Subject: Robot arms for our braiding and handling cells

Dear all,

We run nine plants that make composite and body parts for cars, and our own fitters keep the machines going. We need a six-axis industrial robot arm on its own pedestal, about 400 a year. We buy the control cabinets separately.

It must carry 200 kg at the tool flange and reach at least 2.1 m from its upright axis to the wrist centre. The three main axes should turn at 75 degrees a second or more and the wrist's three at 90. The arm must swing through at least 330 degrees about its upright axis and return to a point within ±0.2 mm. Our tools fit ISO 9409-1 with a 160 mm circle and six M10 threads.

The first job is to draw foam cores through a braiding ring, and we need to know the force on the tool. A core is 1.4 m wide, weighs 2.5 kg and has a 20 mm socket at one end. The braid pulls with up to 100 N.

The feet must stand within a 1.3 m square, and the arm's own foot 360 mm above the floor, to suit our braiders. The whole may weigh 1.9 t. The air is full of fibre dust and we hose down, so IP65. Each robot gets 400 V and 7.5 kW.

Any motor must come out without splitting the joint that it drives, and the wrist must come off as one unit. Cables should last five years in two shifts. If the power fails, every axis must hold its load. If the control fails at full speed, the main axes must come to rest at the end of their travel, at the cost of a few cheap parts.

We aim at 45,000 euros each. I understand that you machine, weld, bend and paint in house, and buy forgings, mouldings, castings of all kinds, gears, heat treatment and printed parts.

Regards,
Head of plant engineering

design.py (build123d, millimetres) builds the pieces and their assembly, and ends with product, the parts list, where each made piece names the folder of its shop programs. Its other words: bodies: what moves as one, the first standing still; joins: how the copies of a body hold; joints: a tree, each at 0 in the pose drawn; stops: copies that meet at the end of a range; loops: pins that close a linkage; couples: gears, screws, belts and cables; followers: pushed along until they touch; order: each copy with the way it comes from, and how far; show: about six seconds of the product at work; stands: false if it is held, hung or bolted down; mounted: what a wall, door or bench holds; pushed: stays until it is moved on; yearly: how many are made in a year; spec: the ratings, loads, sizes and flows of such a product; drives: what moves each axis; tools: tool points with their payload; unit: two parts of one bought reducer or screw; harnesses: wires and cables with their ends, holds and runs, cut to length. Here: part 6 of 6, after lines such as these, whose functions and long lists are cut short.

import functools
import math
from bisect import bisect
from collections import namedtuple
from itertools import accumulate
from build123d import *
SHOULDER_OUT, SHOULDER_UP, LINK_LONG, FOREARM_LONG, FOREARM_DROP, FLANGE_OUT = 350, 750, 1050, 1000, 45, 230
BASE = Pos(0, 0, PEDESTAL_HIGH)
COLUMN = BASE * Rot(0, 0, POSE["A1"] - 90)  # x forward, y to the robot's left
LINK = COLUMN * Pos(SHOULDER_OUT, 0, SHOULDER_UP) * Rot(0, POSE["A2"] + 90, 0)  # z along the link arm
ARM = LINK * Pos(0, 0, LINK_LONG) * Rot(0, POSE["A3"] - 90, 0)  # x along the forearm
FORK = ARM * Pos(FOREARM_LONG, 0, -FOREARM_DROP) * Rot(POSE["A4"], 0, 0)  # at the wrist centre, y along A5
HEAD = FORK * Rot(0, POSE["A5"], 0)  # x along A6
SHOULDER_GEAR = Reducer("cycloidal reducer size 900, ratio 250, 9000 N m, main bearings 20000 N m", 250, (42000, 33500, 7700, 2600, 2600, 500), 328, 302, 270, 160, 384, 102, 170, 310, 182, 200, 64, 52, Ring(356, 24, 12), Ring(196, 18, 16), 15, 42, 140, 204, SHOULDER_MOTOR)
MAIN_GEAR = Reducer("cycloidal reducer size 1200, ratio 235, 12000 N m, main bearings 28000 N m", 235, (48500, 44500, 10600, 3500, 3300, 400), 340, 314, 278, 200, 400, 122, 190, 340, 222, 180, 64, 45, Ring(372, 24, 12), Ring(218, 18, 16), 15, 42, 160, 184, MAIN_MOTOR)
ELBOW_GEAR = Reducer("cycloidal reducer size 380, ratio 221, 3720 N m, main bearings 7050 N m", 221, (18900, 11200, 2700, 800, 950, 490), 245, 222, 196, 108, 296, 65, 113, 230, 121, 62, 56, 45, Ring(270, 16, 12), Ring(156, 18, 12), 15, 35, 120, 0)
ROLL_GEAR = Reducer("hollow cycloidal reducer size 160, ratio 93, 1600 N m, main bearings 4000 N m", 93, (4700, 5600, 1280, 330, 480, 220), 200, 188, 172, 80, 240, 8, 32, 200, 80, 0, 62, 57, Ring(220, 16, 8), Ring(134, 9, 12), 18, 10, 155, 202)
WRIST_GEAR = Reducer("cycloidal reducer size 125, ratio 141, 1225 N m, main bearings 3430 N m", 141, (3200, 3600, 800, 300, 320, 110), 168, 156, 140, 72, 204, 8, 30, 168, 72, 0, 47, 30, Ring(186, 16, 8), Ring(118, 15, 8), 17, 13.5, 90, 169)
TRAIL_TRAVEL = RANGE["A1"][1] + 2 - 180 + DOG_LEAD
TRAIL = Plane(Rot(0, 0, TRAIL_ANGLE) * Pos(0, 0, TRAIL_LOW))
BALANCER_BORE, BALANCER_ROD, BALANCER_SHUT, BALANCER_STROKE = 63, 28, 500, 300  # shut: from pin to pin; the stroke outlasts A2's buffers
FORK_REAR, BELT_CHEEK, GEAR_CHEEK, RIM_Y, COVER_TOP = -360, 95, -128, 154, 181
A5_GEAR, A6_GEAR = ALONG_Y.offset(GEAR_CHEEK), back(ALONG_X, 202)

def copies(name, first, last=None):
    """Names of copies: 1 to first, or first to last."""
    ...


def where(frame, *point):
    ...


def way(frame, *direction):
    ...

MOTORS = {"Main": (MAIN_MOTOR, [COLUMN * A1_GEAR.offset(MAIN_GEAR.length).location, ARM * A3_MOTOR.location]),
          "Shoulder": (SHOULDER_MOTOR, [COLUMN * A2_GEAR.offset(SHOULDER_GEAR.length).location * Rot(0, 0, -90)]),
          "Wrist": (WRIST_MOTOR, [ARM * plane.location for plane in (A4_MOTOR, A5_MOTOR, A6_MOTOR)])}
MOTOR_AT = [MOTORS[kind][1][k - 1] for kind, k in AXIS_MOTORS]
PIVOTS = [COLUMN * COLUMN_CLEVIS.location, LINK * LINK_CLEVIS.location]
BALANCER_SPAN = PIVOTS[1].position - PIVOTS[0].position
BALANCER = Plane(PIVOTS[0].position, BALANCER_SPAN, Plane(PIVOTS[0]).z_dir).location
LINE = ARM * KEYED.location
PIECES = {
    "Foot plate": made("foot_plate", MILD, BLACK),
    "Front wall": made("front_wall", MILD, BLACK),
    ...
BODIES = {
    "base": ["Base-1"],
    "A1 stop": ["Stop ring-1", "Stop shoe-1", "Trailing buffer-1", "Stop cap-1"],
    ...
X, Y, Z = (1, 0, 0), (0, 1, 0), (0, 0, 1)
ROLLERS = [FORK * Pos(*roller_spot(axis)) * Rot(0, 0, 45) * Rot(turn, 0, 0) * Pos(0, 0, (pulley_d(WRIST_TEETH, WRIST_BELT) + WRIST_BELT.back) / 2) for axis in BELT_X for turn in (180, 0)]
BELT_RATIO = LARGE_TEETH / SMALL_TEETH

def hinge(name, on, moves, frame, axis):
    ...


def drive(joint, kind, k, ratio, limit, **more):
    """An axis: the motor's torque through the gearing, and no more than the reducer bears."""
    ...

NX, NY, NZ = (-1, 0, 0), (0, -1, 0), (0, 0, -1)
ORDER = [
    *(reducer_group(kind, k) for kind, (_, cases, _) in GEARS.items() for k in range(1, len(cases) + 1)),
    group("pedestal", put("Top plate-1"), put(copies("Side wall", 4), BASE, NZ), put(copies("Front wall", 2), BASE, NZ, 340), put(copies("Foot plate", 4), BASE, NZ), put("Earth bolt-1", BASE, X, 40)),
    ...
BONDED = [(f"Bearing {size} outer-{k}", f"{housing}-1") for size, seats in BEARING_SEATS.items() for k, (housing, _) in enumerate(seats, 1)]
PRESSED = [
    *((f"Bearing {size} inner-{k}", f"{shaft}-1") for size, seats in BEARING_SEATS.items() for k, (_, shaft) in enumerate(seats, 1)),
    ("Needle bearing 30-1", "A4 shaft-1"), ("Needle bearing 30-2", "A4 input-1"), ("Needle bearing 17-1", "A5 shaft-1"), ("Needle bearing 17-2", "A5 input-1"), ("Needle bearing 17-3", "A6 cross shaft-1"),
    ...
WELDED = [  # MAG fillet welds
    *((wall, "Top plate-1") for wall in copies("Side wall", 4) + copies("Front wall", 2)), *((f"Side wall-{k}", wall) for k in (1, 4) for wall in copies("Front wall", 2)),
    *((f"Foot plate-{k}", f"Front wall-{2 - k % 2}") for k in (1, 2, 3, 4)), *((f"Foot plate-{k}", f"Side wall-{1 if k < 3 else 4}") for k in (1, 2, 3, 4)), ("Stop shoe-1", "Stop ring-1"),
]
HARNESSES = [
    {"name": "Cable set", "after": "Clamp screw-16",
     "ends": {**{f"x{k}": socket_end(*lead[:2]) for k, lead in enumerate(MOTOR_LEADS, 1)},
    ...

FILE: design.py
product = {
    "name": "Six-axis industrial robot arm, 200 kg payload, on a pedestal",
    "yearly": 400,
    "pieces": PIECES,
    "bodies": BODIES,
    "joins": [*([a, b, "press"] for a, b in PRESSED), *([a, b, "glue"] for a, b in BONDED), *([a, b, "weld"] for a, b in WELDED), ["Core tip-1", "Braiding core-1", "glue"],
              *(["Elbow coupling-1", shaft, "clamp"] for shaft in ("A3 shaft-1", "Main motor rotor-2")), *(["Wrist coupling-1", shaft, "clamp"] for shaft in ("A6 shaft-1", "Wrist motor rotor-3"))],
    # The ranges are the controller's. Buffers stand just past those of A1, A2, A3 and A5.
    "joints": [
        hinge("A1", "base", "column", COLUMN, Z), hinge("A2", "column", "link arm", LINK, Y), hinge("A3", "link arm", "forearm", ARM, Y),
        hinge("A4", "forearm", "fork", FORK * Pos(FORK_REAR, 0, 0), X), hinge("A5", "fork", "head", FORK, Y), hinge("A6", "head", "flange", HEAD * Pos(A6_GEAR.origin), X),
        *(hinge(f"A{k} rotor", on, f"A{k} rotor", frame, Z) for k, on, frame in zip((1, 2, 3), ("column", "column", "forearm"), MOTOR_AT)),
        hinge("balancer", "column", "balancer barrel", BALANCER, Z),
        {**hinge("balancer rod", "balancer barrel", "balancer rod", BALANCER, X), "type": "slide", "range": [round(BALANCER_SHUT + out - BALANCER_SPAN.length, 3) for out in (0, BALANCER_STROKE)]},
        {**hinge("A1 stop", "base", "A1 stop", BASE * TRAIL.location, Z), "range": [-TRAIL_TRAVEL, TRAIL_TRAVEL]},
        *(hinge(f"A{k} rotor", "forearm", f"A{k} rotor", frame, NZ) for k, frame in zip((4, 5, 6), MOTORS["Wrist"][1])),
        hinge("A4 shafts", "forearm", "A4 shafts", LINE, Z), hinge("A5 shafts", "forearm", "A5 shafts", LINE, Z),
        hinge("A5 cross", "head", "A5 cross", HEAD, Y), hinge("A6 cross", "head", "A6 cross", HEAD, Y), hinge("A6 bevel", "head", "A6 bevel", HEAD, X),
        *(hinge(f"roller {k}", "fork", f"roller {k}", frame, Z) for k, frame in enumerate(ROLLERS, 1))],  # the belts turn the rollers, which have no couple
    "loops": [{"between": ["balancer rod", "link arm"], "at": where(PIVOTS[1], 0, 0, 0), "axis": way(PIVOTS[1], *Z)}],
    "followers": [{"joint": "A1 stop", "between": ["Stop cap-1", "Stop dog-1"], "pushed": True}],
    "stops": [{"joint": "A1 stop", "at": side * TRAIL_TRAVEL, "between": [name, "Base-1"]} for side, name in ((-1, "Stop shoe-1"), (1, "Stop cap-1"))],
    # Each wrist motor follows its own axis only. In truth A4 also turns the motors of A5 and A6, and A5 that of A6, by a few turns
    "couples": [
        *({"follows": follows, "drive": joint, "ratio": ratio, "between": [f"{kind} reducer pinion-{k}", f"{kind} reducer crank-{3 * k}"], "unit": True} for follows, joint, ratio, kind, k in (
            ("A1 rotor", "A1", -MAIN_GEAR.ratio, "Main", 1), ("A2 rotor", "A2", SHOULDER_GEAR.ratio, "Shoulder", 1), ("A3 rotor", "A3", -ELBOW_GEAR.ratio, "Elbow", 1),
            ("A4 shafts", "A4", ROLL_GEAR.ratio, "Roll", 1), ("A5 cross", "A5", -WRIST_GEAR.ratio, "Wrist", 1), ("A6 bevel", "A6", WRIST_GEAR.ratio, "Wrist", 2))),
        *({"follows": f"A{k} rotor", "drive": f"A{k} shafts", "between": [f"Motor pulley-{k - 3}", f"A{k} shaft pulley-1"], "belt": f"Motor belt-{k - 3}"} for k in (4, 5)),
        {"follows": "A6 cross", "drive": "A6 bevel", "ratio": -1, "between": ["Mitre gear-1", "Mitre gear-2"]},
        *({"follows": follows, "drive": f"{axis} cross", "between": [f"{axis} input pulley-1", f"{axis} cross pulley-1"], "belt": f"{axis} belt-1"} for axis, follows in (("A5", "A5 shafts"), ("A6", "A6 rotor")))],
    # A2's ratings are those of its motor and reducer alone; the balancer bears most of the arm's weight beside them.
    "drives": [drive("A1", "Main", 1, MAIN_GEAR.ratio, 12000), drive("A2", "Shoulder", 1, SHOULDER_GEAR.ratio, 9000), drive("A3", "Main", 2, ELBOW_GEAR.ratio, 3720),
               drive("A4", "Wrist", 1, ROLL_GEAR.ratio * BELT_RATIO, 1600), drive("A5", "Wrist", 2, (WRIST_GEAR.ratio - 1) * BELT_RATIO, 1225, **{"with": "A4"}),
               drive("A6", "Wrist", 3, WRIST_GEAR.ratio, 1225, **{"with": "A5"})],  # A6 turns with A4 too
    "tools": [{"on": "Tool flange-1", "at": where(HEAD, FLANGE_OUT, 0, 0), "payload_kg": 200}],
    "harnesses": HARNESSES,
    "order": ORDER,
    "show": [
        {"move": {"A1": -25, "A2": 28, "A3": -34, "A4": -20, "A5": -30}, "seconds": 1.5},
        {"move": {"A1": 10, "A2": -10, "A3": -8, "A4": 10, "A5": -73, "A6": 45}, "seconds": 1.5},
        {"move": {"A1": 45, "A2": 12, "A3": -30, "A4": 25, "A5": -135, "A6": 110}, "seconds": 1.5},
        {"move": {"A1": 0, "A2": 0, "A3": 0, "A4": 0, "A5": 0, "A6": 0}, "seconds": 2}],
    "stands": False,
    "mounted": copies("Foot plate", 4) + copies("Short anchor", 8) + copies("Long anchor", 8),
    # IP65 is that of the gear rooms, belt rooms and boxes; the forearm's dry flanges and the sockets' are shut with liquid gasket, which is undrawn
    "spec": {"volts": 400, "watts": 7500, "ip": 65, "mates": [["Tool flange-1", "PCD 160"]], "grams": 1155000 + 450000 + 17000},
}
